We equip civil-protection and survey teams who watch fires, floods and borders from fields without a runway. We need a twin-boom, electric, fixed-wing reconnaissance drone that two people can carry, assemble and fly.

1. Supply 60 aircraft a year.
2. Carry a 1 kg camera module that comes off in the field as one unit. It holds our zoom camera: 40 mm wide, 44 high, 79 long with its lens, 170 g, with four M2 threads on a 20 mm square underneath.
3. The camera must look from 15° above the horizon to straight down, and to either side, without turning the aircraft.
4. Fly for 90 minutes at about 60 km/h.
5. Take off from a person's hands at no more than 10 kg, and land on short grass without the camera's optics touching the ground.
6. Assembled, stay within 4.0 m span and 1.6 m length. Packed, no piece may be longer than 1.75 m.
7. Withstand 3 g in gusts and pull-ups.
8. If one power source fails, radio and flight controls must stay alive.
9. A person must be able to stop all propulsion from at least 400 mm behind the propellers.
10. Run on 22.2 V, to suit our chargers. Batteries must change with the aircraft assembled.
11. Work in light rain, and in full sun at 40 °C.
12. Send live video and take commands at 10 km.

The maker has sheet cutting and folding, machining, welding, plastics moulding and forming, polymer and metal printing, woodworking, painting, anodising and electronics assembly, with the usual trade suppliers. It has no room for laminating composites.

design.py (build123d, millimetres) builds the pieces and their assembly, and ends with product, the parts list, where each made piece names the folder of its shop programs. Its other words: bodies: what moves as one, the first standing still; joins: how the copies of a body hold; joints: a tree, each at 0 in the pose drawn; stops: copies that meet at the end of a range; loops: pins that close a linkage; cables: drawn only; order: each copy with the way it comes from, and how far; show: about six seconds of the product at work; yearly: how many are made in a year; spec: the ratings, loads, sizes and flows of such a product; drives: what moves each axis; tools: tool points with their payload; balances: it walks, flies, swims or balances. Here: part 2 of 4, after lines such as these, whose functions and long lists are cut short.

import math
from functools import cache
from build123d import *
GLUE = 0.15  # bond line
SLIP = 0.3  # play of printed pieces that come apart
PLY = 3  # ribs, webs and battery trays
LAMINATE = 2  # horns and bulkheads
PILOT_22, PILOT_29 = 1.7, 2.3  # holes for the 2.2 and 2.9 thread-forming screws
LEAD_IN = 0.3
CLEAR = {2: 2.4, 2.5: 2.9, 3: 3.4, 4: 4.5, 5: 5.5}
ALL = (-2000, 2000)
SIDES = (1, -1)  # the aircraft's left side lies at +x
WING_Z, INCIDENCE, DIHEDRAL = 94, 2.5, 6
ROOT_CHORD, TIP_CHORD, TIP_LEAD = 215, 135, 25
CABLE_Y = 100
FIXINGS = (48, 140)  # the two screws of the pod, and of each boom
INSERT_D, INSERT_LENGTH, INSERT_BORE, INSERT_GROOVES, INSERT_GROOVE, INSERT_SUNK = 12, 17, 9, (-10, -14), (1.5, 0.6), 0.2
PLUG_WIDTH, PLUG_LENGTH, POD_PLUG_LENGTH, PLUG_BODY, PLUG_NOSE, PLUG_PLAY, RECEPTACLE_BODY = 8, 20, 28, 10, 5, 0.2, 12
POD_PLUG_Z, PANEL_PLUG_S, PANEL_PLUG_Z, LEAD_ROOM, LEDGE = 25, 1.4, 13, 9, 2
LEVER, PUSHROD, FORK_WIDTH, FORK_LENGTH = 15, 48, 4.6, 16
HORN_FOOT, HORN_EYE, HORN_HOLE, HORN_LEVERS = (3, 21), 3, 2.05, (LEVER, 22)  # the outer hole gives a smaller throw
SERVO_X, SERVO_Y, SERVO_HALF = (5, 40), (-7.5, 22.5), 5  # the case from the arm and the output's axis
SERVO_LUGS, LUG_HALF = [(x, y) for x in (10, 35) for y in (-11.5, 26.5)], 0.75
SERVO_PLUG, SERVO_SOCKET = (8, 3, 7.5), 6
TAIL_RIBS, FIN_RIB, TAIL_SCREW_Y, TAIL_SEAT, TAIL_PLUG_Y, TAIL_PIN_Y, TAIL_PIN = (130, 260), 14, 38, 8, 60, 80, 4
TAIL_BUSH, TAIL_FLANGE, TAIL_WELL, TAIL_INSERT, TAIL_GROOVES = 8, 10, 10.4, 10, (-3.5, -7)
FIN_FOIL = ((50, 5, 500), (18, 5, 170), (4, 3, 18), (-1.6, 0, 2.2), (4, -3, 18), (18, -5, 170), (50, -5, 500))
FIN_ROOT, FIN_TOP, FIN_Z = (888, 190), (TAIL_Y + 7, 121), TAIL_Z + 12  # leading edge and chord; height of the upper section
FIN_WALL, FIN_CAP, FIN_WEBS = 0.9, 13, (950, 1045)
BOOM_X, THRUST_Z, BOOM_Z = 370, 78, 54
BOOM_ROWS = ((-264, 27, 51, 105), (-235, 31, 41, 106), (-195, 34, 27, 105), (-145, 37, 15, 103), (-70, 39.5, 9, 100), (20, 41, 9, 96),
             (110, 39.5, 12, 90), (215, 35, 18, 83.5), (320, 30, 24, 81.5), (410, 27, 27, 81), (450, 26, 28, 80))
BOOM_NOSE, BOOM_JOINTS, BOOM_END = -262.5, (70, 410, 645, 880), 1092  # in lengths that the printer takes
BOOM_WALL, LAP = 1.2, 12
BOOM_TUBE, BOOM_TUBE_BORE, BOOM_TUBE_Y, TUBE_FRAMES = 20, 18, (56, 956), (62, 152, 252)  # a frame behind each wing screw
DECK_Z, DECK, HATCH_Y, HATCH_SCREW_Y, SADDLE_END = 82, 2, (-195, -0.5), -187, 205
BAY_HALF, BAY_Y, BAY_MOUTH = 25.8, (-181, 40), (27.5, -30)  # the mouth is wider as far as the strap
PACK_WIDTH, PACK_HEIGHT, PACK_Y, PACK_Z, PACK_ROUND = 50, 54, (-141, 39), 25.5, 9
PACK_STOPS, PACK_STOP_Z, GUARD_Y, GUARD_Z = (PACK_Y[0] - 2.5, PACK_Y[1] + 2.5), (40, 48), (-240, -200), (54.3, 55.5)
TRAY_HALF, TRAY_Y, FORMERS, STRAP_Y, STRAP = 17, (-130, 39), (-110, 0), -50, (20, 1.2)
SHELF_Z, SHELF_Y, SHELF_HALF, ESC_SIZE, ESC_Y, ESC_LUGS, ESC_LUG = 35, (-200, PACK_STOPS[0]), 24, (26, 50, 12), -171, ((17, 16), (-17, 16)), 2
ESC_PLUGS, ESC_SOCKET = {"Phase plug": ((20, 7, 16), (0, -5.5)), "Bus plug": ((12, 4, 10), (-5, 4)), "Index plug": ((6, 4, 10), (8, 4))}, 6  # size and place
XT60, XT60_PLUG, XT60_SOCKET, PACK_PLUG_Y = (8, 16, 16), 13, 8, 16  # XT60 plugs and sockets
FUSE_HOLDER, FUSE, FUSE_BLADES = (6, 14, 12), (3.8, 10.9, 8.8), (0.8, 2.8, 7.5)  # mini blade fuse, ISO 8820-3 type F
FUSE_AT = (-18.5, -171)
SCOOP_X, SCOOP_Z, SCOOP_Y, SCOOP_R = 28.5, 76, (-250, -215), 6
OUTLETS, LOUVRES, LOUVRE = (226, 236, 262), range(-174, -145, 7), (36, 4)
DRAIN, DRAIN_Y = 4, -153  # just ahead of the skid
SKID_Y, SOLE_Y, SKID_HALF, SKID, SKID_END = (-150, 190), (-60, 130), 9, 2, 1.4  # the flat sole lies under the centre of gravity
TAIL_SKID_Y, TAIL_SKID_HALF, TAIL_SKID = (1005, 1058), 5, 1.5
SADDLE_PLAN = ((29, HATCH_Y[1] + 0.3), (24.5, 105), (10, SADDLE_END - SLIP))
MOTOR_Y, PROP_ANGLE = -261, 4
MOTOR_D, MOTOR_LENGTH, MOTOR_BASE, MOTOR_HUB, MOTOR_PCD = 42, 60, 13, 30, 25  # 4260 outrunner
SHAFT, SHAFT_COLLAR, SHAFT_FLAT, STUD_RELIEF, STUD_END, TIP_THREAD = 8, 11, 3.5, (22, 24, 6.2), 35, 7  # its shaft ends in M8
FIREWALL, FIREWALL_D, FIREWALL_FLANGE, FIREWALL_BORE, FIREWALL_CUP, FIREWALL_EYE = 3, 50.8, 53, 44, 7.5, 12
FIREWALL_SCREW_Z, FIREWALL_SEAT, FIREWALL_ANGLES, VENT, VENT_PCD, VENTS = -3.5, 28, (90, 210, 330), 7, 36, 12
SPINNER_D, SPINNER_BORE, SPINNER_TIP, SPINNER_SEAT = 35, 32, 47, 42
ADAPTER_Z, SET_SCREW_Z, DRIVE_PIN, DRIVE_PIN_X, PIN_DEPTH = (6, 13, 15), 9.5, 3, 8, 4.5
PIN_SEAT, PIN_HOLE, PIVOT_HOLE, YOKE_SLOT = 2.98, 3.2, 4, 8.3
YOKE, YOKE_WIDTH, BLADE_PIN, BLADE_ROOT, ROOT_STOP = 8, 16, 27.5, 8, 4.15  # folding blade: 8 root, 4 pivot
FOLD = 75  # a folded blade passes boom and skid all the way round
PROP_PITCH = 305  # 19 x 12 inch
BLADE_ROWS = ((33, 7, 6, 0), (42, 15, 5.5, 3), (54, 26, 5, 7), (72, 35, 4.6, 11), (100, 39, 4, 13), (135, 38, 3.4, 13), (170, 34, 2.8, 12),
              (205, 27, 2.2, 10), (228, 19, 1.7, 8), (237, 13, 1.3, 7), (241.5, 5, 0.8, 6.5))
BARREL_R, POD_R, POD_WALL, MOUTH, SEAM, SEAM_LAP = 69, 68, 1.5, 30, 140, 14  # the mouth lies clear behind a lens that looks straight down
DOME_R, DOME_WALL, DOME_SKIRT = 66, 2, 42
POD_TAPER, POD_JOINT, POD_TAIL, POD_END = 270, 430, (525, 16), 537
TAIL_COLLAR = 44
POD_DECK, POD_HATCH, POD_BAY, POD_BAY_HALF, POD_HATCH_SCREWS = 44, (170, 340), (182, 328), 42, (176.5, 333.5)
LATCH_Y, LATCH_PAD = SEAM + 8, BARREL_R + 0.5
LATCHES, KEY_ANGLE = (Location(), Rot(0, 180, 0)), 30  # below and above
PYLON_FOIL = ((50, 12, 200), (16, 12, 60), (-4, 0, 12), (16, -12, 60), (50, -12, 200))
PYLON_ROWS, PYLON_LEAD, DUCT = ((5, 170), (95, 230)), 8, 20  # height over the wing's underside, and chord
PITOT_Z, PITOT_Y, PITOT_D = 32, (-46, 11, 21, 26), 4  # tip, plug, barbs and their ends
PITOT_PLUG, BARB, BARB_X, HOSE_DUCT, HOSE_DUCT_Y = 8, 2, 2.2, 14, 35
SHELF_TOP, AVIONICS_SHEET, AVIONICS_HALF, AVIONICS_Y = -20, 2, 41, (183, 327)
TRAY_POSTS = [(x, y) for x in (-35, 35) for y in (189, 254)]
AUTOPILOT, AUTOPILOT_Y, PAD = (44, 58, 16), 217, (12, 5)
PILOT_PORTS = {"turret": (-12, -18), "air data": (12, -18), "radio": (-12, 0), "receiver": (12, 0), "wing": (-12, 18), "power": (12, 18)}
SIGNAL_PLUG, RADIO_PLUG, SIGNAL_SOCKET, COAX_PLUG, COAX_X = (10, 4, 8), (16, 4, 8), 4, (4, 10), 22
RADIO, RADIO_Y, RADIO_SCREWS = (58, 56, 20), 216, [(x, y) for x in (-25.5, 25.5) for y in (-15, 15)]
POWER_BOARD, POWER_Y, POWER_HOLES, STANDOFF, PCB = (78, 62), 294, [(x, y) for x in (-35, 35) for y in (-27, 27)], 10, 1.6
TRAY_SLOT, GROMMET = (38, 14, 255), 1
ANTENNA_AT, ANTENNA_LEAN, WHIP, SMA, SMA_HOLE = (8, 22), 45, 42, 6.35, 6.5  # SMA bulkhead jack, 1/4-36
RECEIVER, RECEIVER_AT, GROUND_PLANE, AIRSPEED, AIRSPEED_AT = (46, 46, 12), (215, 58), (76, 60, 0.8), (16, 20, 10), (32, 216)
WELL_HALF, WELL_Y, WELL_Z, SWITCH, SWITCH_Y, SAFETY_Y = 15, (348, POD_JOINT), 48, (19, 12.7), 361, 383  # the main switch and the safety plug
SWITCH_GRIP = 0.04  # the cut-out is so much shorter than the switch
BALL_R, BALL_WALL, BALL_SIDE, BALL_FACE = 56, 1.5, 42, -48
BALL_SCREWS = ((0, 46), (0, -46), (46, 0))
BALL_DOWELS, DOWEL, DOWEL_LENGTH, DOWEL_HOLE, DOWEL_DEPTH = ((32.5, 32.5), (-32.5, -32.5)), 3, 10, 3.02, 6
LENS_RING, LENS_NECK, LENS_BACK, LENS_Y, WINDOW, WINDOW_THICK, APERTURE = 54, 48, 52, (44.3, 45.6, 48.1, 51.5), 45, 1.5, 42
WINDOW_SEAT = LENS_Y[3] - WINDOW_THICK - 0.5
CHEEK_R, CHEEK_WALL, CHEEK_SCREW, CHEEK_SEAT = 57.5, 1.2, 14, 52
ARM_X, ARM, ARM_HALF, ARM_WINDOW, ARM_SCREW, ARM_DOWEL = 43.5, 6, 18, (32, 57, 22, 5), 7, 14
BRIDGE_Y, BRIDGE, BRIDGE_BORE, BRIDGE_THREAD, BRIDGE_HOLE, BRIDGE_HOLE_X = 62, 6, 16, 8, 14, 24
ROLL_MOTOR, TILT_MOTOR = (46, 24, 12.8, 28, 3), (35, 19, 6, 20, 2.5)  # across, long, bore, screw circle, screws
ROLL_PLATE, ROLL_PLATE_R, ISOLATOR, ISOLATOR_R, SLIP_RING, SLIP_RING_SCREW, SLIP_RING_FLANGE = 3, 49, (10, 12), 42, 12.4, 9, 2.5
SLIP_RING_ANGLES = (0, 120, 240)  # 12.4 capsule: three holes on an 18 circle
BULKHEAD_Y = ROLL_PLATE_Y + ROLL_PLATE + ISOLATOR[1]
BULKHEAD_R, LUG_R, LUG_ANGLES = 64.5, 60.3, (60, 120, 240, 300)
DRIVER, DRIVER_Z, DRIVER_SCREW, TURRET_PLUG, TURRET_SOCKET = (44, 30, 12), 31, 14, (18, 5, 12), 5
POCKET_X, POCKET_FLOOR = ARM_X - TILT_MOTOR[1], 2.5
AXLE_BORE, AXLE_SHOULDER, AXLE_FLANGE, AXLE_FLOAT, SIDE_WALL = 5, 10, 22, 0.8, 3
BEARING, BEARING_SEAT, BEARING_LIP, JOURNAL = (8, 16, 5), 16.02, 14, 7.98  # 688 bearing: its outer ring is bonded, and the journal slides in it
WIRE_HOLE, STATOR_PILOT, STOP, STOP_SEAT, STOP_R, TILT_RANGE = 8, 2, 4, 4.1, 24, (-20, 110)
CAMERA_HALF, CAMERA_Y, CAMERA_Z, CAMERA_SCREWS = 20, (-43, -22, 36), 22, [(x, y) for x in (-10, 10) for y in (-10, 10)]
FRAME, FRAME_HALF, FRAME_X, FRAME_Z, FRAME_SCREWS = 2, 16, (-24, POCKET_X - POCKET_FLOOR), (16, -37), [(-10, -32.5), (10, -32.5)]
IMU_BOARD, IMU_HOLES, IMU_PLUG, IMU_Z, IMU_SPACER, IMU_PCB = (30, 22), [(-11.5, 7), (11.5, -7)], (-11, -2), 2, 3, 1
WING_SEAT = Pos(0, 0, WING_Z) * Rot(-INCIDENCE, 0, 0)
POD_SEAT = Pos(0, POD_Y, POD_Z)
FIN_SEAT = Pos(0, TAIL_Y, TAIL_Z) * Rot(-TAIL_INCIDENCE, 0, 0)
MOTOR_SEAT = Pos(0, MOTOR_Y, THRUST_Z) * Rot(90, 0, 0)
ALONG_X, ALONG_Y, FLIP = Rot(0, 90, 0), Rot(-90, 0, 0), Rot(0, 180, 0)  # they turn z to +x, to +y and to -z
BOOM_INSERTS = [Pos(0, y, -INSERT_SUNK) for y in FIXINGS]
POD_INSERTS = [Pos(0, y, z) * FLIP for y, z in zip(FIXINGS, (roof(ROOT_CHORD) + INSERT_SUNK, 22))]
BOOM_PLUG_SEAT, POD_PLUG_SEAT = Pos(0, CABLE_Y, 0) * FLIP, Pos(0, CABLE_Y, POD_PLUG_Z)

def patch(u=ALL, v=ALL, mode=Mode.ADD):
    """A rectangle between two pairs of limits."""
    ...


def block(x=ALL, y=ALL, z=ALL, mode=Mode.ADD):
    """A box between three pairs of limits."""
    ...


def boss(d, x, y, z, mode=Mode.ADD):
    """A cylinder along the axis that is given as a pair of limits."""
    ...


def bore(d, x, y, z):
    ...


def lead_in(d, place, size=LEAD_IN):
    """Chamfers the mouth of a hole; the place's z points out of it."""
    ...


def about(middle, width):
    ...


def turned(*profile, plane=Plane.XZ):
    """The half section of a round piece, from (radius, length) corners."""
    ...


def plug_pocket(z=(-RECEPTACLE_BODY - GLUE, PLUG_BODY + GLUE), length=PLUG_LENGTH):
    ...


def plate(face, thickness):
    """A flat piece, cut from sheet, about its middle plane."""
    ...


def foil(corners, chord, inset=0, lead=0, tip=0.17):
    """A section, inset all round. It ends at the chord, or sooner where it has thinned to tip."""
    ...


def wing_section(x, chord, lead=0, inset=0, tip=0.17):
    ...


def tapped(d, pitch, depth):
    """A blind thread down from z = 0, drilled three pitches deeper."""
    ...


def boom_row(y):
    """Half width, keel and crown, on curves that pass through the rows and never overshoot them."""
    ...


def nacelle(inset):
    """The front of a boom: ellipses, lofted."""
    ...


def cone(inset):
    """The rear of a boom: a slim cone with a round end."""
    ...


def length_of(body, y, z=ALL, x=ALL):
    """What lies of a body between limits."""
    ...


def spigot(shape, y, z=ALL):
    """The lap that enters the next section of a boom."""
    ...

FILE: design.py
def tube_frame(body, y, z=ALL):
    """A bulkhead with a collar for the boom's tube, and holes for leads, air and powder."""
    with BuildPart() as frame:
        add(length_of(body, (y, y + 1.5), z))
        boss(BOOM_TUBE + 3, 0, (y - 5, y + 1), BOOM_Z)
        bore(BOOM_TUBE + 2 * GLUE, 0, ALL, BOOM_Z)
        reach = frame.part.bounding_box().size.X / 2
        if reach > 20:
            with Locations(Pos(0, 0, BOOM_Z) * ALONG_Y):
                with PolarLocations((reach + BOOM_TUBE / 2) / 2, 6):
                    bore((reach - BOOM_TUBE / 2) / 2, 0, 0, ALL)
    return frame.part


def decked_shell(y):
    """A length of the nacelle, flattened on top under hatch and saddle."""
    with BuildPart() as room:
        add(nacelle(BOOM_WALL))
        block(y=(HATCH_Y[0] - 1.5, SADDLE_END + 1.5), z=(DECK_Z - DECK, 200), mode=Mode.SUBTRACT)
    with BuildPart() as shell:
        add(length_of(nacelle(0), y))
        block(y=(HATCH_Y[0], SADDLE_END), z=(DECK_Z, 200), mode=Mode.SUBTRACT)
        add(room.part, mode=Mode.SUBTRACT)
    return shell.part


def make_boom_nose():
    """The pack lifts over its lower, front stop and comes out nose first, tilted by 20 degrees, with the wing on."""
    inside, collar = nacelle(BOOM_WALL / 2), MOTOR_Y + FIREWALL_CUP
    with BuildPart() as nose:
        add(decked_shell((BOOM_NOSE, BOOM_JOINTS[0])))
        add(spigot(nacelle, BOOM_JOINTS[0], (0, DECK_Z - DECK - GLUE)))
        for half, end in ((BAY_HALF, BAY_Y[1]), BAY_MOUTH):
            block(about(0, 2 * half), (BAY_Y[0], end), (DECK_Z - DECK - 1, 200), Mode.SUBTRACT)
        with Locations(WING_SEAT * BOOM_INSERTS[0]):
            bore(INSERT_D + 2 * GLUE, 0, 0, (-INSERT_LENGTH, 0))
        add(tube_frame(inside, TUBE_FRAMES[0], (0, DECK_Z - 1)))
        # seat of the firewall
        add(length_of(inside, (BOOM_NOSE, collar)))
        with Locations([MOTOR_SEAT * Rot(0, 0, angle) for angle in FIREWALL_ANGLES]):
            boss(7, (FIREWALL_D / 2, FIREWALL_SEAT), 0, FIREWALL_SCREW_Z)
            bore(6.4, (FIREWALL_SEAT, 40), 0, FIREWALL_SCREW_Z)
            bore(CLEAR[3], (20, 40), 0, FIREWALL_SCREW_Z)
        bore(FIREWALL_D + SLIP, 0, (BOOM_NOSE - 1, collar + 1), THRUST_Z)
        # air scoops
        add(scoops())
        for side in SIDES:
            with Locations(Pos(side * (SCOOP_X + 0.8), SCOOP_Y[0], SCOOP_Z) * Rot(0, 0, side * 11)):
                bore(8.4, 0, (-1, 28), 0)
        add(length_of(inside, GUARD_Y, GUARD_Z))  # keeps the motor's leads off its spinning can
        # the controller's shelf, the tray's formers and the pack's two stops
        add(length_of(inside, SHELF_Y, (SHELF_Z - 1.5, SHELF_Z), about(0, 2 * SHELF_HALF)))
        for x, y in ESC_LUGS:
            boss(7, x, ESC_Y + y, (SHELF_Z - 8, SHELF_Z - 1))
            bore(PILOT_29, x, ESC_Y + y, (SHELF_Z - 8, SHELF_Z))
        for y in FORMERS:
            add(length_of(inside, about(y, 2), (0, PACK_Z - PLY - GLUE)))
        for y, top in zip(PACK_STOPS, PACK_STOP_Z):
            add(length_of(inside, about(y, 2), (0, top)))
        bore(DRAIN, 0, DRAIN_Y, (0, PACK_Z))  # rain from the inlets and louvres leaves under the controller's shelf
        # the fuse holder's pocket and the hatch's insert
        with Locations((*FUSE_AT, SHELF_Z)):
            block(about(0, FUSE_HOLDER[0] + 2.7), about(0, FUSE_HOLDER[1] + 2.7), (-1, 4))
            block(about(0, FUSE_HOLDER[0] + 2 * GLUE), about(0, FUSE_HOLDER[1] + 2 * GLUE), (0, 5), Mode.SUBTRACT)
        boss(8, 0, HATCH_SCREW_Y, (DECK_Z - 7, DECK_Z - 1))
        bore(4, 0, HATCH_SCREW_Y, (DECK_Z - 6, DECK_Z + 1))
    return nose.part


def scoops():
    with BuildPart() as pair:
        with Locations([Pos(side * SCOOP_X, sum(SCOOP_Y) / 2, SCOOP_Z) * ALONG_Y for side in SIDES]):
            Cone(SCOOP_R, SCOOP_R / 2, SCOOP_Y[1] - SCOOP_Y[0])
        add(nacelle(BOOM_WALL / 2), mode=Mode.SUBTRACT)
    return pair.part


def make_boom_middle():
    front, back = BOOM_JOINTS[:2]
    with BuildPart() as middle:
        add(decked_shell((front, back)))
        add(spigot(nacelle, back))
        add(tube_frame(nacelle(BOOM_WALL / 2), TUBE_FRAMES[1], (0, DECK_Z - 1)))
        add(tube_frame(nacelle(BOOM_WALL / 2), TUBE_FRAMES[2]))
        add(tube_frame(nacelle(1.5 * BOOM_WALL), back + 4))
        with Locations(WING_SEAT):
            bore(INSERT_D + 4 + 2 * GLUE, 0, FIXINGS[1], (-12, 0))
            with Locations((0, CABLE_Y)):
                plug_pocket((-14, 0))
        with Locations([(0, y, DECK_Z) for y in OUTLETS]):  # the air that has passed the pack leaves here
            block(about(0, 16), about(0, 5), (-8, 8), Mode.SUBTRACT)
    return middle.part


def boom_cone(front, back):
    with BuildPart() as section:
        add(length_of(cone(0), (front, back)))
        add(cone(BOOM_WALL), mode=Mode.SUBTRACT)
        add(spigot(cone, back))
        add(tube_frame(cone(1.5 * BOOM_WALL), back + 6))
    return section.part


def make_front_cone():
    return boom_cone(*BOOM_JOINTS[1:3])


def make_rear_cone():
    return boom_cone(*BOOM_JOINTS[2:4])


@cache
def fin_blade(inset):
    with BuildPart() as blade:
        loft([Pos(0, 0, z) * Rot(0, 0, 90) * foil(FIN_FOIL, chord, inset, lead, 1) for z, (lead, chord) in ((BOOM_Z, FIN_ROOT), (FIN_Z, FIN_TOP))], ruled=True)
    return blade.part


def make_fin():
    """The fin and the end of its boom. Its top gives the tailplane its incidence."""
    with BuildPart() as room:
        add(length_of(fin_blade(FIN_WALL), (BOOM_JOINTS[3] + LAP + 4, 2000), (BOOM_Z + 3, 2000)))
        with Locations(FIN_SEAT):
            block(z=(-BOOM_WALL, 100), mode=Mode.SUBTRACT)
            block(y=(TAIL_SCREW_Y - 7, TAIL_PIN_Y + 13), z=(-FIN_CAP, 0), mode=Mode.SUBTRACT)  # solid round the insert, the plug and the pin
        add(length_of(cone(BOOM_WALL), (BOOM_JOINTS[3] - 1, 2000)))
        for y in FIN_WEBS:
            block(y=about(y, 1.2), mode=Mode.SUBTRACT)
    with BuildPart() as fin:
        add(length_of(fin_blade(0), ALL, (BOOM_Z + 2, 2000)))
        add(length_of(cone(0), (BOOM_JOINTS[3], 2000)))
        add(room.part, mode=Mode.SUBTRACT)
        bore(BOOM_TUBE + 2 * GLUE, 0, about(FIN_WEBS[0], 2), BOOM_Z)
        for z in (BOOM_Z, 120, 200):  # powder leaves through the webs
            bore(5, 0, about(FIN_WEBS[1], 2), z)
        with Locations(FIN_SEAT):
            block(z=(0, 100), mode=Mode.SUBTRACT)
            bore(TAIL_BUSH + 2 * GLUE, 0, TAIL_SCREW_Y, (-TAIL_INSERT - GLUE, 0))
            bore(TAIL_PIN + GLUE, 0, TAIL_PIN_Y, (-6, 0))
            with Locations(Pos(0, TAIL_PLUG_Y) * FLIP):
                plug_pocket()
                bore(6, 0, 0, (0, FIN_CAP + 1))
    return fin.part


def make_saddle():
    """Stands on the boom's deck, and gives the wing its incidence."""
    (w0, y0), middle, (w1, y1) = SADDLE_PLAN
    with BuildPart() as saddle:
        with BuildSketch(Plane.XY.offset(DECK_Z + GLUE)):
            with BuildLine():
                ThreePointArc((w0, y0), middle, (w1, y1))
                mirror(about=Plane.YZ)
                Line((-w0, y0), (w0, y0))
                Line((-w1, y1), (w1, y1))
            make_face()
            patch(about(0, 2 * BAY_HALF), (y0 - 1, BAY_Y[1]), Mode.SUBTRACT)
            patch(about(0, 38), (58, 84), Mode.SUBTRACT)
        extrude(amount=14)
        with Locations(WING_SEAT):
            boss(INSERT_D + 4, 0, FIXINGS[1], (-INSERT_LENGTH, -1))
            for y in FIXINGS:
                bore(INSERT_D + 2 * GLUE, 0, y, ALL)
            with Locations((0, CABLE_Y)):
                plug_pocket(ALL)
            block(y=(30, 300), z=(0, 30), mode=Mode.SUBTRACT)
        extrude(WING_SEAT * wing_section(0, ROOT_CHORD), 50, both=True, mode=Mode.SUBTRACT)
    return saddle.part


def make_battery_hatch():
    """Its tongue lies under the wing's leading edge, and one screw holds its front."""
    front, back, base = HATCH_Y[0] + 0.7, HATCH_Y[1], DECK_Z + 0.05
    with BuildPart() as hatch:
        add(length_of(nacelle(0), (front, back), (base, 200)))
        add(length_of(nacelle(BOOM_WALL), (front + 1.2, back - 1.2)), mode=Mode.SUBTRACT)
        add(length_of(nacelle(BOOM_WALL / 2), (front + 1, HATCH_SCREW_Y + 5), (base, 200), about(0, 10)))
        bore(6.6, 0, HATCH_SCREW_Y, (DECK_Z + 2, 200))
        bore(CLEAR[3], 0, HATCH_SCREW_Y, ALL)
        block(about(0, 30), (back - 1, back + 20), (WING_Z - 2.7, WING_Z - 1.2))
        for y in LOUVRES:  # the air from motor and controller leaves here, ahead of the pack
            block(about(0, LOUVRE[0]), about(y, LOUVRE[1]), mode=Mode.SUBTRACT)
    return hatch.part


def make_skid():
    sole = min(keel for _, _, keel, _ in BOOM_ROWS) - GLUE - SKID
    with BuildPart() as skid:
        with BuildSketch(Plane.YZ):
            with BuildLine():
                flat = Line(*((y, sole) for y in SOLE_Y))
                ends = [TangentArc(flat @ k, (y, boom_row(y)[1] - SKID_END), tangent=(2 * k - 1, 0)) @ 1 for k, y in enumerate(SKID_Y)]
                Polyline(ends[0], (SKID_Y[0], 30), (SKID_Y[1], 30), ends[1])
            make_face()
        extrude(amount=SKID_HALF, both=True)
        add(nacelle(-GLUE), mode=Mode.SUBTRACT)
    return skid.part


def make_tail_skid():
    with BuildPart() as skid:
        add(length_of(cone(-TAIL_SKID - GLUE), TAIL_SKID_Y, (0, BOOM_Z), about(0, 2 * TAIL_SKID_HALF)))
        add(cone(-GLUE), mode=Mode.SUBTRACT)
    return skid.part


def battery_tray_face():
    with BuildSketch() as tray:
        with Locations((0, sum(TRAY_Y) / 2)):
            RectangleRounded(2 * TRAY_HALF, TRAY_Y[1] - TRAY_Y[0], 4)
        with Locations((0, STRAP_Y - 35), (0, STRAP_Y + 30), (0, STRAP_Y + 69)):
            SlotOverall(26, 16, rotation=90, mode=Mode.SUBTRACT)
    return tray.sketch


def make_battery_tray():
    return plate(battery_tray_face(), PLY)


# ================================================================ propeller drive
def firewall_profiles():
    """Outside and inside, as radius and z, from the cup's rim to the front face."""
    r, flange, step = FIREWALL_D / 2, FIREWALL_FLANGE / 2, MOTOR_Y - BOOM_NOSE
    return ([(r - LEAD_IN, -FIREWALL_CUP), (r, LEAD_IN - FIREWALL_CUP), (r, step), (flange, step), (flange, FIREWALL - LEAD_IN), (flange - LEAD_IN, FIREWALL)],
            [(FIREWALL_BORE / 2 + LEAD_IN, -FIREWALL_CUP), (FIREWALL_BORE / 2, LEAD_IN - FIREWALL_CUP), (FIREWALL_BORE / 2, 0), (FIREWALL_EYE / 2, 0), (FIREWALL_EYE / 2, FIREWALL)])


def make_firewall():
    outside, inside = firewall_profiles()
    with BuildPart() as wall:
        revolve(turned(*outside, *inside[::-1]), Axis.Z)
        with PolarLocations(MOTOR_PCD / 2, 4, 45):
            bore(CLEAR[3], 0, 0, (0, FIREWALL))
        with PolarLocations(VENT_PCD / 2, VENTS):
            bore(VENT, 0, 0, (0, FIREWALL))
        with Locations([Rot(0, 0, angle) for angle in FIREWALL_ANGLES]):
            bore(3, (20, 30), 0, FIREWALL_SCREW_Z)
    return wall.part


def adapter_profile():
    """Radius and z, from the yoke's seat back to the motor."""
    (back, rim, face), r = ADAPTER_Z, (SPINNER_BORE - SLIP) / 2
    return [(r - 0.4, face), (r, face - 0.4), (r, rim), (SPINNER_D / 2, rim), (SPINNER_D / 2, back)]


def make_prop_adapter():
    """The prop nut clamps it, with the yoke, against the collar of the motor's shaft. Set screw and pin key the blades to the rotor's index."""
    back, _, face = ADAPTER_Z
    with BuildPart() as adapter:
        revolve(turned((SHAFT / 2, face), *adapter_profile(), (SHAFT / 2, back)), Axis.Z)
        bore(4, 0, (0, SPINNER_D), SET_SCREW_Z)
        lead_in(SHAFT, Pos(0, 0, back) * FLIP)
        bore(PIN_SEAT, DRIVE_PIN_X, 0, (face - PIN_DEPTH, face))
    return adapter.part


def yoke_face():
    with BuildSketch() as side:
        SlotCenterToCenter(2 * BLADE_PIN, YOKE)
    return side.sketch


def make_yoke():
    with BuildPart() as yoke:
        extrude(Plane.XZ * yoke_face(), YOKE_WIDTH / 2, both=True)
        for side in SIDES:
            block((side * (BLADE_PIN - ROOT_STOP), side * 40), about(0, YOKE_SLOT), mode=Mode.SUBTRACT)
            bore(PIVOT_HOLE, side * BLADE_PIN, ALL, 0)
        bore(SHAFT, 0, 0, ALL)
        lead_in(SHAFT, Pos(0, 0, -YOKE / 2) * FLIP)
        bore(PIN_HOLE, DRIVE_PIN_X, 0, ALL)
    return yoke.part


def make_spinner():
    r, rim, shoulder = SPINNER_D / 2, ADAPTER_Z[1], ADAPTER_Z[2] + YOKE
    with BuildPart() as spinner:
        with BuildSketch(Plane.XZ):
            with BuildLine():
                skirt = Line((r, rim), (r, shoulder))
                TangentArc(skirt @ 1, (4.5, SPINNER_TIP), tangent=(0, 1))
                Polyline((4.5, SPINNER_TIP), (3.2, SPINNER_TIP), (3.2, SPINNER_SEAT), (CLEAR[3] / 2, SPINNER_SEAT), (CLEAR[3] / 2, STUD_END + 0.1),
                         (5, STUD_END + 0.1), (5, 40), (9.5, 39), (14, 32), (SPINNER_BORE / 2, shoulder + 1), (SPINNER_BORE / 2, rim), (r, rim))
            make_face()
        revolve(axis=Axis.Z)
        block(y=about(0, YOKE_WIDTH + 0.6), z=(0, shoulder + 0.3), mode=Mode.SUBTRACT)
    return spinner.part


# ================================================================ pod
@cache
def pod_body(inset):
    """From the seam to the tail's tip."""
    r, (y1, r1) = POD_R - inset, POD_TAIL
    with BuildPart() as body:
        with BuildSketch():
            with BuildLine():
                side = Line((r, SEAM), (r, POD_TAPER))
                taper = TangentArc(side @ 1, (r1 - 1.1 * inset, y1), tangent=(0, 1))
                RadiusArc(taper @ 1, (0, POD_END - inset), -(r1 + 1.5 - inset))
                Polyline((0, POD_END - inset), (0, SEAM), side @ 0)
            make_face()
        revolve(axis=Axis.Y)
    return body.part


SEAM_BORE = POD_R - POD_WALL
POD_ON_WING = WING_SEAT.inverse() * POD_SEAT
SAFETY_SEAT = Pos(0, SAFETY_Y, WELL_Z) * Rot(0, 0, 90)
DUCTS = ((DUCT, CABLE_Y), (HOSE_DUCT, HOSE_DUCT_Y))


def make_barrel():
    """The camera module's housing: the dome is bonded into its mouth, and its spigot slides into the pod."""
    inner, lap, bore_r = BARREL_R - POD_WALL, SEAM_BORE - SLIP, BULKHEAD_R + 0.3
    with BuildPart() as barrel:
        with BuildSketch():
            with BuildLine():
                ThreePointArc((DOME_R + 1.2, MOUTH), (BARREL_R - 0.5, MOUTH + 3.5), (BARREL_R, MOUTH + 8))
                Polyline((BARREL_R, MOUTH + 8), (BARREL_R, SEAM - 0.3), (BARREL_R - 0.6, SEAM), (lap, SEAM), (lap, SEAM + SEAM_LAP - 0.6), (lap - 0.6, SEAM + SEAM_LAP),
                         (bore_r, SEAM + SEAM_LAP), (bore_r, SEAM - 2), (inner, SEAM - 6), (inner, DOME_SKIRT + 2), (DOME_R - 3, DOME_SKIRT + 2),
                         (DOME_R - 3, DOME_SKIRT), (DOME_R + GLUE, DOME_SKIRT), (DOME_R + GLUE, MOUTH), (DOME_R + 1.2, MOUTH))
            make_face()
        revolve(axis=Axis.Y)
        with Locations([Rot(0, -angle, 0) for angle in LUG_ANGLES]):
            boss(7, LUG_R, (BULKHEAD_Y - 12, BULKHEAD_Y), 0)
            block((LUG_R, inner + 0.5), (BULKHEAD_Y - 12, BULKHEAD_Y), about(0, 4))
            bore(PILOT_29, LUG_R, (BULKHEAD_Y - 10, BULKHEAD_Y), 0)
        with Locations(*LATCHES):
            boss(11, 0, LATCH_Y, (-lap + 0.5, -lap + 8.3))
            bore(6, 0, LATCH_Y, (-BARREL_R, -50))
        with Locations(Rot(0, KEY_ANGLE, 0)):
            block(about(0, 6), (SEAM, SEAM + 6), (lap - 1, POD_R - 0.2))
    return barrel.part


FRONT_BULKHEAD_Y = SEAM + SEAM_LAP + 2
REAR_BULKHEAD_Y = POD_JOINT - LAP


def make_pod_shell():
    inside = pod_body(POD_WALL / 2)
    with BuildPart() as room:
        add(length_of(pod_body(POD_WALL), (0, REAR_BULKHEAD_Y - 2)))
        block(y=(POD_HATCH[0] - 1.5, POD_HATCH[1] + 1.5), z=(POD_DECK - DECK, 200), mode=Mode.SUBTRACT)
        block(about(0, 2 * WELL_HALF + 3), (WELL_Y[0] - 1.5, WELL_Y[1] + 1.5), (WELL_Z - DECK, 200), Mode.SUBTRACT)
    with BuildPart() as posts:
        for x, y in TRAY_POSTS:
            boss(8, x, y, (-POD_R, SHELF_TOP - AVIONICS_SHEET))
            bore(PILOT_29, x, y, (SHELF_TOP - 12, SHELF_TOP))
        add(inside, mode=Mode.INTERSECT)
    with BuildPart() as shell:
        add(length_of(pod_body(0), (SEAM, POD_JOINT)))
        block(y=POD_HATCH, z=(POD_DECK, 200), mode=Mode.SUBTRACT)
        add(room.part, mode=Mode.SUBTRACT)
        block(about(0, 2 * POD_BAY_HALF), POD_BAY, (POD_DECK - 4, 200), Mode.SUBTRACT)
        add(posts.part)
        for y in POD_HATCH_SCREWS:
            boss(8, 0, y, (POD_DECK - 7, POD_DECK - 1))
            bore(4, 0, y, (POD_DECK - 6, POD_DECK + 1))
        # the well of the main switch and the safety plug, 500 behind the propellers; its floor runs out aft, and sheds rain
        block(about(0, 2 * WELL_HALF), WELL_Y, (WELL_Z, 200), Mode.SUBTRACT)
        block(about(0, SWITCH[0] - SWITCH_GRIP), about(SWITCH_Y, SWITCH[1]), (WELL_Z - 3, 200), Mode.SUBTRACT)
        with Locations(SAFETY_SEAT):
            block(about(0, XT60[0] + 3), about(0, XT60[1] + 3), (-8, -1))
            block(about(0, XT60[0] + 2 * GLUE), about(0, XT60[1] + 2 * GLUE), (-9, 1), Mode.SUBTRACT)
        # shoulder of the front bulkhead; seat of the rear one and of the tail cone
        y = FRONT_BULKHEAD_Y + LAMINATE + GLUE
        revolve(turned((SEAM_BORE - 4, y), (SEAM_BORE + 0.5, y), (SEAM_BORE + 0.5, y + 1.5), (SEAM_BORE - 4, y + 1.5), plane=Plane.XY), Axis.Y)
        bore(2 * TAIL_COLLAR, 0, (REAR_BULKHEAD_Y, POD_JOINT), 0)
        bore(2 * TAIL_COLLAR - 6, 0, (REAR_BULKHEAD_Y - 3, POD_JOINT), 0)
        # the latch screws' pads, the key's slot, and the pylon's ducts
        with Locations(*LATCHES):
            boss(14, 0, LATCH_Y, (-LATCH_PAD, -SEAM_BORE - 0.2))
            bore(CLEAR[5], 0, LATCH_Y, (-80, -60))
        with Locations(Rot(0, KEY_ANGLE, 0)):
            block(about(0, 6 + 2 * SLIP), (SEAM, SEAM + 6.5), (60, 80), Mode.SUBTRACT)
        with Locations(POD_ON_WING.inverse()):
            for d, y in DUCTS:
                bore(d + 2 * GLUE, 0, y, (60, 90))
    return shell.part


def make_pod_tail():
    r = TAIL_COLLAR - GLUE
    with BuildPart() as tail:
        add(length_of(pod_body(0), (POD_JOINT, 2000)))
        add(length_of(pod_body(1.2), (POD_JOINT + 2, 2000)), mode=Mode.SUBTRACT)
        boss(2 * r, 0, (REAR_BULKHEAD_Y + LAMINATE + 2 * GLUE, POD_JOINT), 0)
        bore(2 * r - 3, 0, (REAR_BULKHEAD_Y, POD_JOINT + 3), 0)
    return tail.part


def make_pod_hatch():
    front, back, base = POD_HATCH[0] + 0.4, POD_HATCH[1] - 0.4, POD_DECK + 0.05
    inside = pod_body(0.6)
    with BuildPart() as hatch:
        add(length_of(pod_body(0), (front, back), (base, 200)))
        add(length_of(pod_body(1.2), (front + 1.2, back - 1.2)), mode=Mode.SUBTRACT)
        for y in POD_HATCH_SCREWS:
            add(length_of(inside, about(y, 11), (base, 200), about(0, 10)))
            bore(6.6, 0, y, (POD_DECK + 2, 200))
            bore(CLEAR[3], 0, y, ALL)
        for side in SIDES:  # seat of the navigation receiver
            add(length_of(inside, about(RECEIVER_AT[0], RECEIVER[1]), (RECEIVER_AT[1] + GLUE, 200), about(side * 18, 4)))
    return hatch.part


def pylon_body(inset):
    with BuildPart() as body:
        loft([Pos(0, 0, z) * Rot(0, 0, 90) * foil(PYLON_FOIL, chord, inset, PYLON_LEAD, 1) for z, chord in PYLON_ROWS], ruled=True)
    return body.part


def make_pylon():
    """The pitot goes in from the front with both hoses on; they are hooked up through the duct above its barbs."""
    with BuildPart() as room:
        add(pylon_body(POD_WALL))
        add(POD_ON_WING * pod_body(-POD_WALL), mode=Mode.SUBTRACT)
        extrude(wing_section(0, ROOT_CHORD, inset=-POD_WALL), 50, both=True, mode=Mode.SUBTRACT)
        with Locations(*POD_INSERTS):
            bore(INSERT_D + 4, 0, 0, (-INSERT_LENGTH - 2, 20))
            block(y=about(0, 2), z=(-INSERT_LENGTH - 2, 20), mode=Mode.SUBTRACT)  # a web ties each insert's post to both walls
        block(about(0, PLUG_WIDTH + 4), about(CABLE_Y, POD_PLUG_LENGTH + 4), (0, POD_PLUG_Z + PLUG_BODY + 2), Mode.SUBTRACT)
        bore(PITOT_PLUG + 4, 0, (0, PITOT_Y[2]), PITOT_Z)
    with BuildPart() as pylon:
        add(pylon_body(0))
        add(POD_ON_WING * pod_body(-GLUE), mode=Mode.SUBTRACT)
        extrude(wing_section(0, ROOT_CHORD), 50, both=True, mode=Mode.SUBTRACT)
        for d, y in DUCTS:
            boss(d, 0, y, (65, 82))
        add(room.part, mode=Mode.SUBTRACT)
        for d, y in DUCTS:
            bore(d - 3, 0, y, (60, 90))
        with Locations(*POD_INSERTS):
            bore(INSERT_D + 2 * GLUE, 0, 0, (-INSERT_LENGTH - GLUE, 20))
        with Locations(POD_PLUG_SEAT):
            plug_pocket(length=POD_PLUG_LENGTH)
            block(about(0, 6), about(0, POD_PLUG_LENGTH - 2 * LEDGE), (0, 14), Mode.SUBTRACT)
        bore(PITOT_PLUG + GLUE, 0, (-10, PITOT_Y[3]), PITOT_Z)
    return pylon.part


def front_bulkhead_face():
    with BuildSketch() as ring:
        Circle(SEAM_BORE - GLUE)
        RectangleRounded(88, 88, 25, mode=Mode.SUBTRACT)
    return ring.sketch


def make_front_bulkhead():
    return plate(front_bulkhead_face(), LAMINATE)


def rear_bulkhead_face():
    with BuildSketch() as ring:
        Circle(TAIL_COLLAR - GLUE)
        with PolarLocations(23, 2, 225, 180):
            Circle(13, mode=Mode.SUBTRACT)
        with Locations([(side * ANTENNA_AT[0], ANTENNA_AT[1]) for side in SIDES]):
            Circle(SMA_HOLE / 2, mode=Mode.SUBTRACT)
    return ring.sketch


def make_rear_bulkhead():
    """It carries both antennas in the tail cone, behind the wing and 200 from the navigation receiver."""
    return plate(rear_bulkhead_face(), LAMINATE)


def avionics_tray_face():
    with BuildSketch() as tray:
        with Locations((0, sum(AVIONICS_Y) / 2)):
            RectangleRounded(2 * AVIONICS_HALF, AVIONICS_Y[1] - AVIONICS_Y[0], 4)
        with Locations((0, TRAY_SLOT[2])):
            SlotOverall(*TRAY_SLOT[:2], mode=Mode.SUBTRACT)
        with Locations(TRAY_POSTS, [(x, RADIO_Y + y) for x, y in RADIO_SCREWS], [(x, POWER_Y + y) for x, y in POWER_HOLES]):
            Circle(CLEAR[3] / 2, mode=Mode.SUBTRACT)
    return tray.sketch


def make_avionics_tray():
    """It spreads the radio's heat; both are black, and radiate it to the pod's wall."""
    return plate(avionics_tray_face(), AVIONICS_SHEET)


def make_ground_plane():
    """It screens the navigation receiver from the electronics below."""
    with BuildSketch() as sheet:
        RectangleRounded(*GROUND_PLANE[:2], 8)
    return plate(sheet.sketch, GROUND_PLANE[2])


def circuit_board(size, holes, hole, thickness):
    with BuildPart() as board:
        with BuildSketch():
            Rectangle(*size)
            with Locations(holes):
                Circle(hole / 2, mode=Mode.SUBTRACT)
        extrude(amount=thickness)
    return board.part


def make_power_board():
    return circuit_board(POWER_BOARD, POWER_HOLES, 3.2, PCB)


def make_inertial_board():
    return circuit_board(IMU_BOARD, IMU_HOLES, 2.2, IMU_PCB)


# ================================================================ turret
def nose_bulkhead_face():
    with BuildSketch() as disc:
        Circle(BULKHEAD_R)
        Circle(11, mode=Mode.SUBTRACT)
        for side in SIDES:  # passes the latches' bosses
            patch(about(0, 13), (side * 57, side * 70), Mode.SUBTRACT)
        with Locations((-40, 0), (40, 0), (0, -36)):
            Circle(14, mode=Mode.SUBTRACT)
        with PolarLocations(ISOLATOR_R, 4, 45):
            Circle(CLEAR[3] / 2, mode=Mode.SUBTRACT)
        with Locations([Rot(0, 0, angle) * Pos(LUG_R, 0) for angle in LUG_ANGLES], [Pos(side * DRIVER_SCREW, DRIVER_Z) for side in SIDES]):
            Circle(CLEAR[3] / 2, mode=Mode.SUBTRACT)
    return disc.sketch


def make_nose_bulkhead():
    return plate(nose_bulkhead_face(), LAMINATE)

def roll_plate_face():
    with BuildSketch() as spider:
        Circle(ROLL_MOTOR[0] / 2 + 2)
        for angle in (45, 135):
            SlotOverall(2 * ROLL_PLATE_R, 14, rotation=angle)
        Circle(SLIP_RING / 2 + 0.1, mode=Mode.SUBTRACT)
        for radius in (ISOLATOR_R, ROLL_MOTOR[3] / 2 + 2):
            with PolarLocations(radius, 4, 45):
                Circle(CLEAR[3] / 2, mode=Mode.SUBTRACT)
    return spider.sketch


def make_roll_plate():
    with BuildPart() as spider:
        extrude(roll_plate_face(), ROLL_PLATE / 2, both=True)
        with PolarLocations(SLIP_RING_SCREW, len(SLIP_RING_ANGLES)):
            bore(2, 0, 0, ALL)
    return spider.part


def bridge_face():
    with BuildSketch() as bridge:
        Rectangle(2 * ARM_X, 2 * ARM_HALF)
        Circle(BRIDGE_BORE / 2, mode=Mode.SUBTRACT)
        with PolarLocations(ROLL_MOTOR[3] / 2, 4, 45):
            Circle(CLEAR[3] / 2, mode=Mode.SUBTRACT)
        with Locations([(side * BRIDGE_HOLE_X, 0) for side in SIDES]):
            Circle(BRIDGE_HOLE / 2, mode=Mode.SUBTRACT)
    return bridge.sketch


def make_fork_bridge():
    with BuildPart() as bridge:
        extrude(bridge_face(), BRIDGE / 2, both=True)
        lead_in(BRIDGE_BORE, Pos(0, 0, -BRIDGE / 2) * FLIP)
        with Locations([Pos(side * ARM_X, y, 0) * Rot(0, side * 90, 0) for side in SIDES for y in (-ARM_SCREW, ARM_SCREW)]):
            tapped(3, 0.5, BRIDGE_THREAD)
        with Locations([Pos(side * ARM_X, y, 0) * Rot(0, side * 90, 0) for side in SIDES for y in (-ARM_DOWEL, ARM_DOWEL)]):
            bore(PIN_SEAT, 0, 0, (-DOWEL_DEPTH, 0))
    return bridge.part


def arm_face():
    """The tilt axis is at the origin, and the bridge toward +x."""
    with BuildSketch() as arm:
        Circle(ARM_HALF)
        patch((0, BRIDGE_Y + BRIDGE), about(0, 2 * ARM_HALF))
        with Locations((sum(ARM_WINDOW[:2]) / 2, 0)):
            RectangleRounded(ARM_WINDOW[1] - ARM_WINDOW[0], *ARM_WINDOW[2:], mode=Mode.SUBTRACT)
    return arm.sketch


def arm_blank():
    with BuildPart() as arm:
        extrude(arm_face(), ARM)
        for side in SIDES:
            bore(CLEAR[3], BRIDGE_Y + BRIDGE / 2, side * ARM_SCREW, ALL)
            bore(DOWEL_HOLE, BRIDGE_Y + BRIDGE / 2, side * ARM_DOWEL, ALL)
            bore(2.5, 0, side * CHEEK_SCREW, ALL)
    return arm.part


def make_motor_arm():
    with BuildPart() as arm:
        add(arm_blank())
        bore(WIRE_HOLE, 0, 0, ALL)  # for the stator's pilot and the cable bush
        lead_in(WIRE_HOLE, Pos(0, 0, ARM))
        with PolarLocations(TILT_MOTOR[3] / 2, 4, 45):
            bore(CLEAR[2.5], 0, 0, ALL)
    return arm.part


def make_bearing_arm():
    with BuildPart() as arm:
        add(arm_blank())
        bore(BEARING_LIP, 0, 0, ALL)
        bore(BEARING_SEAT, 0, 0, (ARM - BEARING[2], ARM))
        lead_in(BEARING_SEAT, Pos(0, 0, ARM))
        bore(STOP_SEAT, STOP_R, 0, ALL)
    return arm.part


def make_cheek():
    outer = ARM_X + ARM
    with BuildPart() as cheek:
        Sphere(CHEEK_R, rotation=(0, 90, 0))
        Sphere(CHEEK_R - CHEEK_WALL, rotation=(0, 90, 0), mode=Mode.SUBTRACT)
        block(x=(BALL_SIDE + 1, 100), mode=Mode.INTERSECT)
        block((0, outer + SLIP), (0, 100), about(0, 2 * (ARM_HALF + SLIP)), Mode.SUBTRACT)
        block((0, outer + 4.5), (12, 100), about(0, 5), Mode.SUBTRACT)  # way of the wires
        for side in SIDES:
            boss(7, (outer, 54.5), 0, side * CHEEK_SCREW)
            bore(5, (CHEEK_SEAT, 100), 0, side * CHEEK_SCREW)
            bore(CLEAR[2.5], ALL, 0, side * CHEEK_SCREW)
    return cheek.part


def ball_half(side, side_wall):
    """A shell with a flat side, a flat face for the lens ring, and columns for three screws and two dowels."""
    with BuildPart() as room:
        Sphere(BALL_R - BALL_WALL, rotation=(0, 90, 0))
        block(about(0, 2 * (BALL_SIDE - side_wall)), (BALL_FACE + 2, 100), mode=Mode.INTERSECT)
        for y, z in BALL_SCREWS + BALL_DOWELS:
            bore(7, ALL, y, z)
        if side > 0:
            bore(TILT_MOTOR[0] + 5, (POCKET_X - POCKET_FLOOR, 100), 0, 0)
            for y, z in FRAME_SCREWS:
                bore(7, (FRAME_X[1], 100), y, z)
    with BuildPart() as half:
        Sphere(BALL_R, rotation=(0, 90, 0))
        block((0, side * BALL_SIDE), (BALL_FACE, 100), mode=Mode.INTERSECT)
        add(room.part, mode=Mode.SUBTRACT)
        bore(LENS_NECK + SLIP, 0, (-100, BALL_FACE + 3), 0)
    return half.part


def make_ball_motor_half():
    r = BALL_R - BALL_WALL
    with BuildPart() as lip:
        revolve(turned((-3, r - 1.4), (2, r - 1.4), (2, r + 0.5), (0, r + 0.5), (0, r - 0.3), (-3, r - 0.3), plane=Plane.XY), Axis.X)
        block(y=(-100, BALL_FACE + 6), mode=Mode.SUBTRACT)
    with BuildPart() as half:
        add(ball_half(1, BALL_WALL))
        add(lip.part)
        bore(TILT_MOTOR[0] + 2, (POCKET_X, 100), 0, 0)
        bore(WIRE_HOLE, (0, 100), 0, 0)
        for y, z in BALL_DOWELS:
            bore(PIN_SEAT, (0, DOWEL_DEPTH), y, z)
        with Locations(ALONG_X):
            with PolarLocations(TILT_MOTOR[3] / 2, 4, 45):
                bore(CLEAR[2.5], 0, 0, (0, 100))
        for y, z in BALL_SCREWS:
            bore(PILOT_22, (0, 9), y, z)
        for y, z in FRAME_SCREWS:
            bore(PILOT_22, (FRAME_X[1], FRAME_X[1] + 9.5), y, z)
    return half.part


def make_ball_bearing_half():
    """The axle has room in its hole: its adhesive cures with the fork screwed up, so that it sets in line with the motor."""
    with BuildPart() as half:
        add(ball_half(-1, SIDE_WALL))
        bore(AXLE_SHOULDER + 1, (-100, 0), 0, 0)
        for y, z in BALL_DOWELS:
            bore(DOWEL_HOLE, (-DOWEL_DEPTH, 0), y, z)
        for y, z in BALL_SCREWS:
            bore(4.6, (-100, -2.5), y, z)
            bore(CLEAR[2], ALL, y, z)
        with BuildSketch(Plane.YZ.offset(-BALL_SIDE)):  # the tilt stop runs in this groove
            with BuildLine(mode=Mode.PRIVATE):
                track = CenterArc((0, 0), STOP_R, -TILT_RANGE[1], TILT_RANGE[1] - TILT_RANGE[0])
            SlotArc(track, STOP + 1)
        extrude(amount=1.8, mode=Mode.SUBTRACT)
    return half.part


AXLE_Z = (BALL_SIDE - SIDE_WALL - 2, BALL_SIDE - SIDE_WALL, ARM_X - AXLE_FLOAT, ARM_X + ARM)  # flange, shoulder, journal, end


def axle_profile():
    back, flange, shoulder, end = AXLE_Z
    r = JOURNAL / 2
    return [(r - LEAD_IN, end), (r, end - LEAD_IN), (r, shoulder), (AXLE_SHOULDER / 2, shoulder), (AXLE_SHOULDER / 2, flange), (AXLE_FLANGE / 2, flange), (AXLE_FLANGE / 2, back)]


def make_tilt_axle():
    with BuildPart() as axle:
        revolve(turned((AXLE_BORE / 2, AXLE_Z[3]), *axle_profile(), (AXLE_BORE / 2, AXLE_Z[0])), Axis.Z)
    return axle.part


def lens_ring_profiles():
    """Outside and inside, as radius and z, from the front face back."""
    back, neck0, neck1, front = LENS_Y
    r, seat = LENS_RING / 2, WINDOW / 2 + 0.1
    return ([(r - 1, front), (r, front - 1), (r, neck1), (LENS_NECK / 2, neck1), (LENS_NECK / 2, neck0), (LENS_BACK / 2, neck0), (LENS_BACK / 2, back)],
            [(seat + LEAD_IN, front), (seat, front - LEAD_IN), (seat, WINDOW_SEAT), (APERTURE / 2, WINDOW_SEAT), (APERTURE / 2, back)])


def make_lens_ring():
    """It is bonded to one half of the ball, and the other closes round its neck."""
    outside, inside = lens_ring_profiles()
    with BuildPart() as ring:
        revolve(turned(*outside, *inside[::-1]), Axis.Z)
    return ring.part


def make_camera_frame():
    """A Z of sheet: the camera stands on its floor, and the inertial board on its upright."""
    (left, right), (top, bottom), floor = FRAME_X, FRAME_Z, -CAMERA_Z
    with BuildPart() as frame:
        with BuildSketch(Plane.XZ) as section:
            Polygon((left, top), (left, floor - FRAME), (right - FRAME, floor - FRAME), (right - FRAME, bottom), (right, bottom), (right, floor),
                    (left + FRAME, floor), (left + FRAME, top), align=None)
            for corners, radius in ((((left, floor - FRAME), (right, floor)), 2 * FRAME), (((left + FRAME, floor), (right - FRAME, floor - FRAME)), FRAME)):
                fillet([v for v in section.vertices() if any(math.dist((v.X, v.Y), c) < 0.01 for c in corners)], radius)
        extrude(amount=FRAME_HALF, both=True)
        for x, y in CAMERA_SCREWS:
            bore(CLEAR[2], x, y, ALL)
        for y, z in FRAME_SCREWS:
            bore(CLEAR[2], ALL, y, z)
        for y, z in IMU_HOLES:
            bore(2, ALL, -y, IMU_Z + z)
    return frame.part


def make_blade():
    """19 x 12 inch folding blade. One face of its root stops it open, and another folded."""
    with BuildPart() as blade:
        sections = []
        for radius, chord, thick, rake in BLADE_ROWS:
            twist = min(math.degrees(math.atan(PROP_PITCH / (math.tau * radius))), 36)
            turns = [k * math.tau / 12 for k in range(12)]
            ring = [Vector(0, chord / 2 * math.cos(t), thick / 2 * math.sin(t) * (1 + 0.35 * math.cos(t))).rotate(Axis.X, twist) + Vector(radius - BLADE_PIN, 0, rake) for t in turns]
            sections.append(Face(Wire([Edge.make_spline(ring, periodic=True, parameters=list(range(13)))])))
        loft(sections)
        r = ROOT_STOP - 0.05
        with BuildSketch(Plane.XZ):
            with BuildLine():
                heel = CenterArc((0, 0), r, 180, FOLD)
                Polyline(heel @ 1, heel @ 1 + (heel % 1) * 4, (7, -3), (7, 3), (3, r), (-r, r), heel @ 0)
            make_face()
            Circle(PIVOT_HOLE / 2, mode=Mode.SUBTRACT)
        extrude(amount=BLADE_ROOT / 2, both=True)
    return blade.part


def make_motor_stator():
    """Spoked base, bearing tube and wound core; the leads leave at the bottom."""
    with BuildPart() as stator:
        boss(MOTOR_HUB, 0, 0, (-MOTOR_BASE + 0.5, 0))
        with PolarLocations(MOTOR_D / 2 - 5, 4, 45):
            block(about(0, 8), about(0, 3), (-MOTOR_BASE + 0.5, 0))
        boss(16, 0, 0, (-MOTOR_LENGTH + 5, 0))
        with PolarLocations(12, 12):
            block(about(0, 10.6), about(0, 3.4), (-MOTOR_LENGTH + 9, -MOTOR_BASE - 4))
        block(about(0, 13), (-24.4, -12), (-MOTOR_BASE + 0.5, -FIREWALL_CUP - 1))
        bore(SHAFT + 0.04, 0, 0, ALL)
        with PolarLocations(MOTOR_PCD / 2, 4, 45):
            bore(3, 0, 0, (-7, 0))
    return stator.part


def make_motor_rotor():
    """Its shaft carries the propeller between a collar and a thread."""
    relief0, relief1, relief = STUD_RELIEF
    with BuildPart() as rotor:
        boss(MOTOR_D, 0, 0, (-MOTOR_LENGTH, -MOTOR_BASE))
        bore(MOTOR_D - 6, 0, 0, (-MOTOR_LENGTH + 4.9, 0))
        with PolarLocations(12, 6):
            bore(9, 0, 0, ALL)
        boss(SHAFT - 0.02, 0, 0, (-MOTOR_LENGTH, relief0))
        boss(SHAFT_COLLAR, 0, 0, (0.1, ADAPTER_Z[0]))
        boss(relief, 0, 0, (relief0, relief1))
        boss(SHAFT, 0, 0, (relief1, STUD_END))
        block(y=(SHAFT_FLAT, 10), z=about(SET_SCREW_Z, 5), mode=Mode.SUBTRACT)
        with Locations((0, 0, STUD_END)):
            tapped(3, 0.5, TIP_THREAD)
    return rotor.part


def make_blade_bolt():
    """Blade and cheeks bear on its ground shoulder, and the nut tightens against it."""
    with BuildPart() as bolt:
        boss(7, 0, 0, (0, 3))
        boss(PIVOT_HOLE - 0.04, 0, 0, (-YOKE_WIDTH, 0))
        boss(3, 0, 0, (-YOKE_WIDTH - 6, 0))
        with BuildSketch(Plane.XY.offset(3)):
            RegularPolygon(1, 6, major_radius=False)
        extrude(amount=-2, mode=Mode.SUBTRACT)
    return bolt.part


def gimbal_stator(motor, screw_circle):
    """Base with the encoder, hollow bearing tube and wound core. Its face is z = 0, and the rotor lies toward +z."""
    d, length, hole, _, screw = motor
    with BuildPart() as stator:
        boss(d, 0, 0, (0, 7))
        boss(hole + 6, 0, 0, (0, length - 5.1))
        with PolarLocations((hole + d) / 4 - 0.7, 12):
            block(about(0, (d - hole) / 2 - 6), about(0, 2.4), (8, length - 6))
        bore(hole, 0, 0, ALL)
        with PolarLocations(screw_circle / 2, 4, 45):
            bore(screw, 0, 0, (0, 6))
    return stator.part


def gimbal_rotor(motor, hole, pilot):
    d, length, _, screw_circle, screw = motor
    with BuildPart() as rotor:
        boss(d, 0, 0, (7.4, length))
        bore(d - 5, 0, 0, (0, length - 5))
        boss(pilot - 0.02, 0, 0, (length, length + 1.5))
        bore(hole, 0, 0, ALL)
        with PolarLocations(screw_circle / 2, 4, 45):
            bore(screw, 0, 0, (length - 5, length))
    return rotor.part


def make_roll_stator():
    return gimbal_stator(ROLL_MOTOR, ROLL_MOTOR[3] + 4)


def make_roll_rotor():
    return gimbal_rotor(ROLL_MOTOR, 8.1, BRIDGE_BORE)


def make_tilt_stator():
    with BuildPart() as stator:
        add(gimbal_stator(TILT_MOTOR, TILT_MOTOR[3]))
        boss(WIRE_HOLE - 0.02, 0, 0, (-STATOR_PILOT, 0))
        bore(TILT_MOTOR[2], 0, 0, ALL)
    return stator.part


def make_tilt_rotor():
    return gimbal_rotor(TILT_MOTOR, TILT_MOTOR[2], WIRE_HOLE)


def make_slip_ring():
    with BuildPart() as capsule:
        boss(24, 0, 0, (-SLIP_RING_FLANGE, 0))
        boss(SLIP_RING, 0, 0, (0, 19))
        bore(8.1, 0, 0, (6, 20))
        with PolarLocations(SLIP_RING_SCREW, len(SLIP_RING_ANGLES)):
            bore(2.2, 0, 0, (-SLIP_RING_FLANGE, 0))
    return capsule.part


def make_slip_ring_rotor():
    with BuildPart() as rotor:
        boss(8, 0, 0, (6.1, ROLL_PLATE + ROLL_MOTOR[1] + 1))
    return rotor.part


def plug_outline(size, grip=0):
    """One corner is cut off, as a key."""
    u, v = size[0] / 2 + grip, size[1] / 2 + grip
    with BuildSketch() as outline:
        Polygon((-u, -v), (u, -v), (u, v - 1), (u - 1, v), (-u, v), align=None)
    return outline.sketch


def lead_plug(size):
    """The plug of a unit's lead; its nose is at z = 0."""
    with BuildPart() as plug:
        extrude(plug_outline(size, 0.02), size[2])
    return plug.part


def lead_socket(size):
    with BuildPart(mode=Mode.PRIVATE) as room:
        extrude(plug_outline(size), size[2])
    add(room.part, mode=Mode.SUBTRACT)


SERVO_PLUG_SEAT = Plane.YZ.offset(SERVO_X[1] - SERVO_SOCKET).location * Pos(sum(SERVO_Y) / 2, 0, 0)
TURRET_PLUG_SEAT, PACK_PLUG_SEAT = Pos(0, 0, DRIVER[2] - TURRET_SOCKET), Pos(0, PACK_PLUG_Y, ESC_SIZE[2]) * Rot(0, 0, 90)
ESC_SEATS = {name: Pos(*at, ESC_SIZE[2] - ESC_SOCKET) for name, (_, at) in ESC_PLUGS.items()}
PILOT_SEATS = {name: Pos(*at, AUTOPILOT[2] - SIGNAL_SOCKET) for name, at in PILOT_PORTS.items()}


def rear_seat(size, x=0):
    """Of a plug in the rear face of a unit."""
    return Pos(x, size[1] / 2 - SIGNAL_SOCKET, size[2] / 2) * ALONG_Y


def make_servo_case():
    with BuildPart() as case:
        block(SERVO_X, SERVO_Y, about(0, 2 * SERVO_HALF))
        for x, y in SERVO_LUGS:
            boss(6.4, x, y, about(0, 2 * LUG_HALF))
            block(about(x, 6.4), (y, sum(SERVO_Y) / 2), about(0, 2 * LUG_HALF))
            bore(CLEAR[2], x, y, ALL)
        bore(6.05, (0, 13), 0, 0)
        with Locations(SERVO_PLUG_SEAT):
            lead_socket(SERVO_PLUG)
    return case.part


def make_servo_output():
    with BuildPart() as output:
        boss(6, (0.5, 12.9), 0, 0)  # 25-tooth spline
        bore(2.5, (0, 7), 0, 0)
    return output.part


def make_servo_arm():
    with BuildPart() as arm:
        with BuildSketch(Plane.YZ):
            Circle(4.5)
            Polygon((-3, 0), (-2.5, -LEVER), (2.5, -LEVER), (3, 0), align=None)
            with Locations((0, -LEVER)):
                Circle(2.5)
        extrude(amount=1, both=True)
        boss(9, (0, 4), 0, 0)
        bore(6, (0.5, 5), 0, 0)
        bore(2.7, ALL, 0, 0)
        bore(HORN_HOLE, ALL, 0, -LEVER)
    return arm.part


def make_link_fork():
    with BuildPart() as fork:
        boss(FORK_WIDTH, about(0, FORK_WIDTH), 0, 0)
        block(about(0, FORK_WIDTH), (0, 9), about(0, FORK_WIDTH))
        boss(4, 0, (9, FORK_LENGTH), 0)
        block(about(0, 2.2), (-5, 7.5), mode=Mode.SUBTRACT)
        bore(HORN_HOLE, ALL, 0, 0)
        bore(2, 0, (7, FORK_LENGTH), 0)
    return fork.part


def keyed(length, clear):
    """The outline of a connector's nose: one corner is cut off."""
    u, v = 2.4 + clear, length / 2 - 1.6 + clear
    with BuildSketch() as outline:
        Polygon((-u, -v), (u, -v), (u, v - 2), (u - 2, v), (-u, v), align=None)
    return outline.sketch


def field_plug(length):
    with BuildPart() as plug:
        block(about(0, PLUG_WIDTH), about(0, length), (0, PLUG_BODY))
        extrude(keyed(length, 0), -PLUG_NOSE)
        chamfer(plug.faces().sort_by(Axis.Z)[0].edges(), 2 * LEAD_IN)
    return plug.part


def field_receptacle(length):
    with BuildPart() as socket:
        block(about(0, PLUG_WIDTH), about(0, length), (-RECEPTACLE_BODY, 0))
        extrude(keyed(length, PLUG_PLAY), -PLUG_NOSE - 0.2, mode=Mode.SUBTRACT)
        chamfer(socket.faces().sort_by(Axis.Z)[-1].inner_wires()[0].edges(), LEAD_IN)
    return socket.part


def make_power_socket():
    with BuildPart() as socket:
        block(about(0, XT60[0]), about(0, XT60[1]), (-XT60[2], 0))
        extrude(xt60_nose(0), -XT60_SOCKET, mode=Mode.SUBTRACT)
    return socket.part


def xt60_nose(grip):
    u, v = 3 + grip, 7 + grip
    with BuildSketch() as outline:
        Polygon((-u, -v), (u, -v), (u, v - 2), (u - 2, v), (2 - u, v), (-u, v - 2), align=None)
    return outline.sketch


def power_plug(height):
    with BuildPart() as plug:
        block(about(0, XT60[0]), about(0, XT60[1]), (0, height))
        extrude(xt60_nose(0.02), -7.5)
    return plug.part


def make_pack_plug():
    return power_plug(XT60_PLUG)


def make_safety_plug():
    with BuildPart() as plug:
        add(power_plug(XT60_PLUG))
        block(about(0, 3), about(0, 14), (XT60_PLUG, 30))
        bore(7, ALL, 0, 24)
    return plug.part


def fuse_blades(grip, mode):
    for side in SIDES:
        block(about(0, FUSE_BLADES[0] + grip), about(side * 4.05, FUSE_BLADES[1]), (-FUSE_BLADES[2], 0), mode)


def make_fuse_holder():
    with BuildPart() as holder:
        block(about(0, FUSE_HOLDER[0]), about(0, FUSE_HOLDER[1]), (-FUSE_HOLDER[2], 0))
        fuse_blades(-0.04, Mode.SUBTRACT)
    return holder.part


def make_tap_fuse():
    with BuildPart() as fuse:
        block(about(0, FUSE[0]), about(0, FUSE[1]), (0, FUSE[2]))
        fuse_blades(0, Mode.ADD)
    return fuse.part


def make_grommet():
    length, width, _ = TRAY_SLOT
    with BuildPart() as grommet:
        for lip, z, height in ((GROMMET, -AVIONICS_SHEET - GROMMET, GROMMET), (0, -AVIONICS_SHEET, AVIONICS_SHEET), (GROMMET, 0, GROMMET)):
            with BuildSketch(Plane.XY.offset(z)):
                SlotOverall(length + 2 * lip, width + 2 * lip)
                SlotOverall(length - 2 * GROMMET, width - 2 * GROMMET, mode=Mode.SUBTRACT)
            extrude(amount=height)
    return grommet.part


def cased(size, radius=2, holes=(), sockets=()):
    """An electronic unit in its case, which stands on z = 0, with M3 threads in its underside; sockets: the place and size of each plug."""
    with BuildPart() as unit:
        with BuildSketch():
            RectangleRounded(*size[:2], radius)
        extrude(amount=size[2])
        for x, y in holes:
            bore(3, x, y, (0, 6))
        for place, plug in sockets:
            with Locations(place):
                lead_socket(plug)
    return unit.part


def make_motor_controller():
    """Every lead plugs into its top, under the hatch."""
    with BuildPart() as controller:
        add(cased(ESC_SIZE, sockets=[(ESC_SEATS[name], size) for name, (size, _) in ESC_PLUGS.items()]))
        extrude(PACK_PLUG_SEAT * xt60_nose(0), -XT60_SOCKET, mode=Mode.SUBTRACT)
        for x, y in ESC_LUGS:
            boss(7, x, y, (0, ESC_LUG))
            block((0, x), about(y, 7), (0, ESC_LUG))
            bore(CLEAR[3], x, y, ALL)
    return controller.part
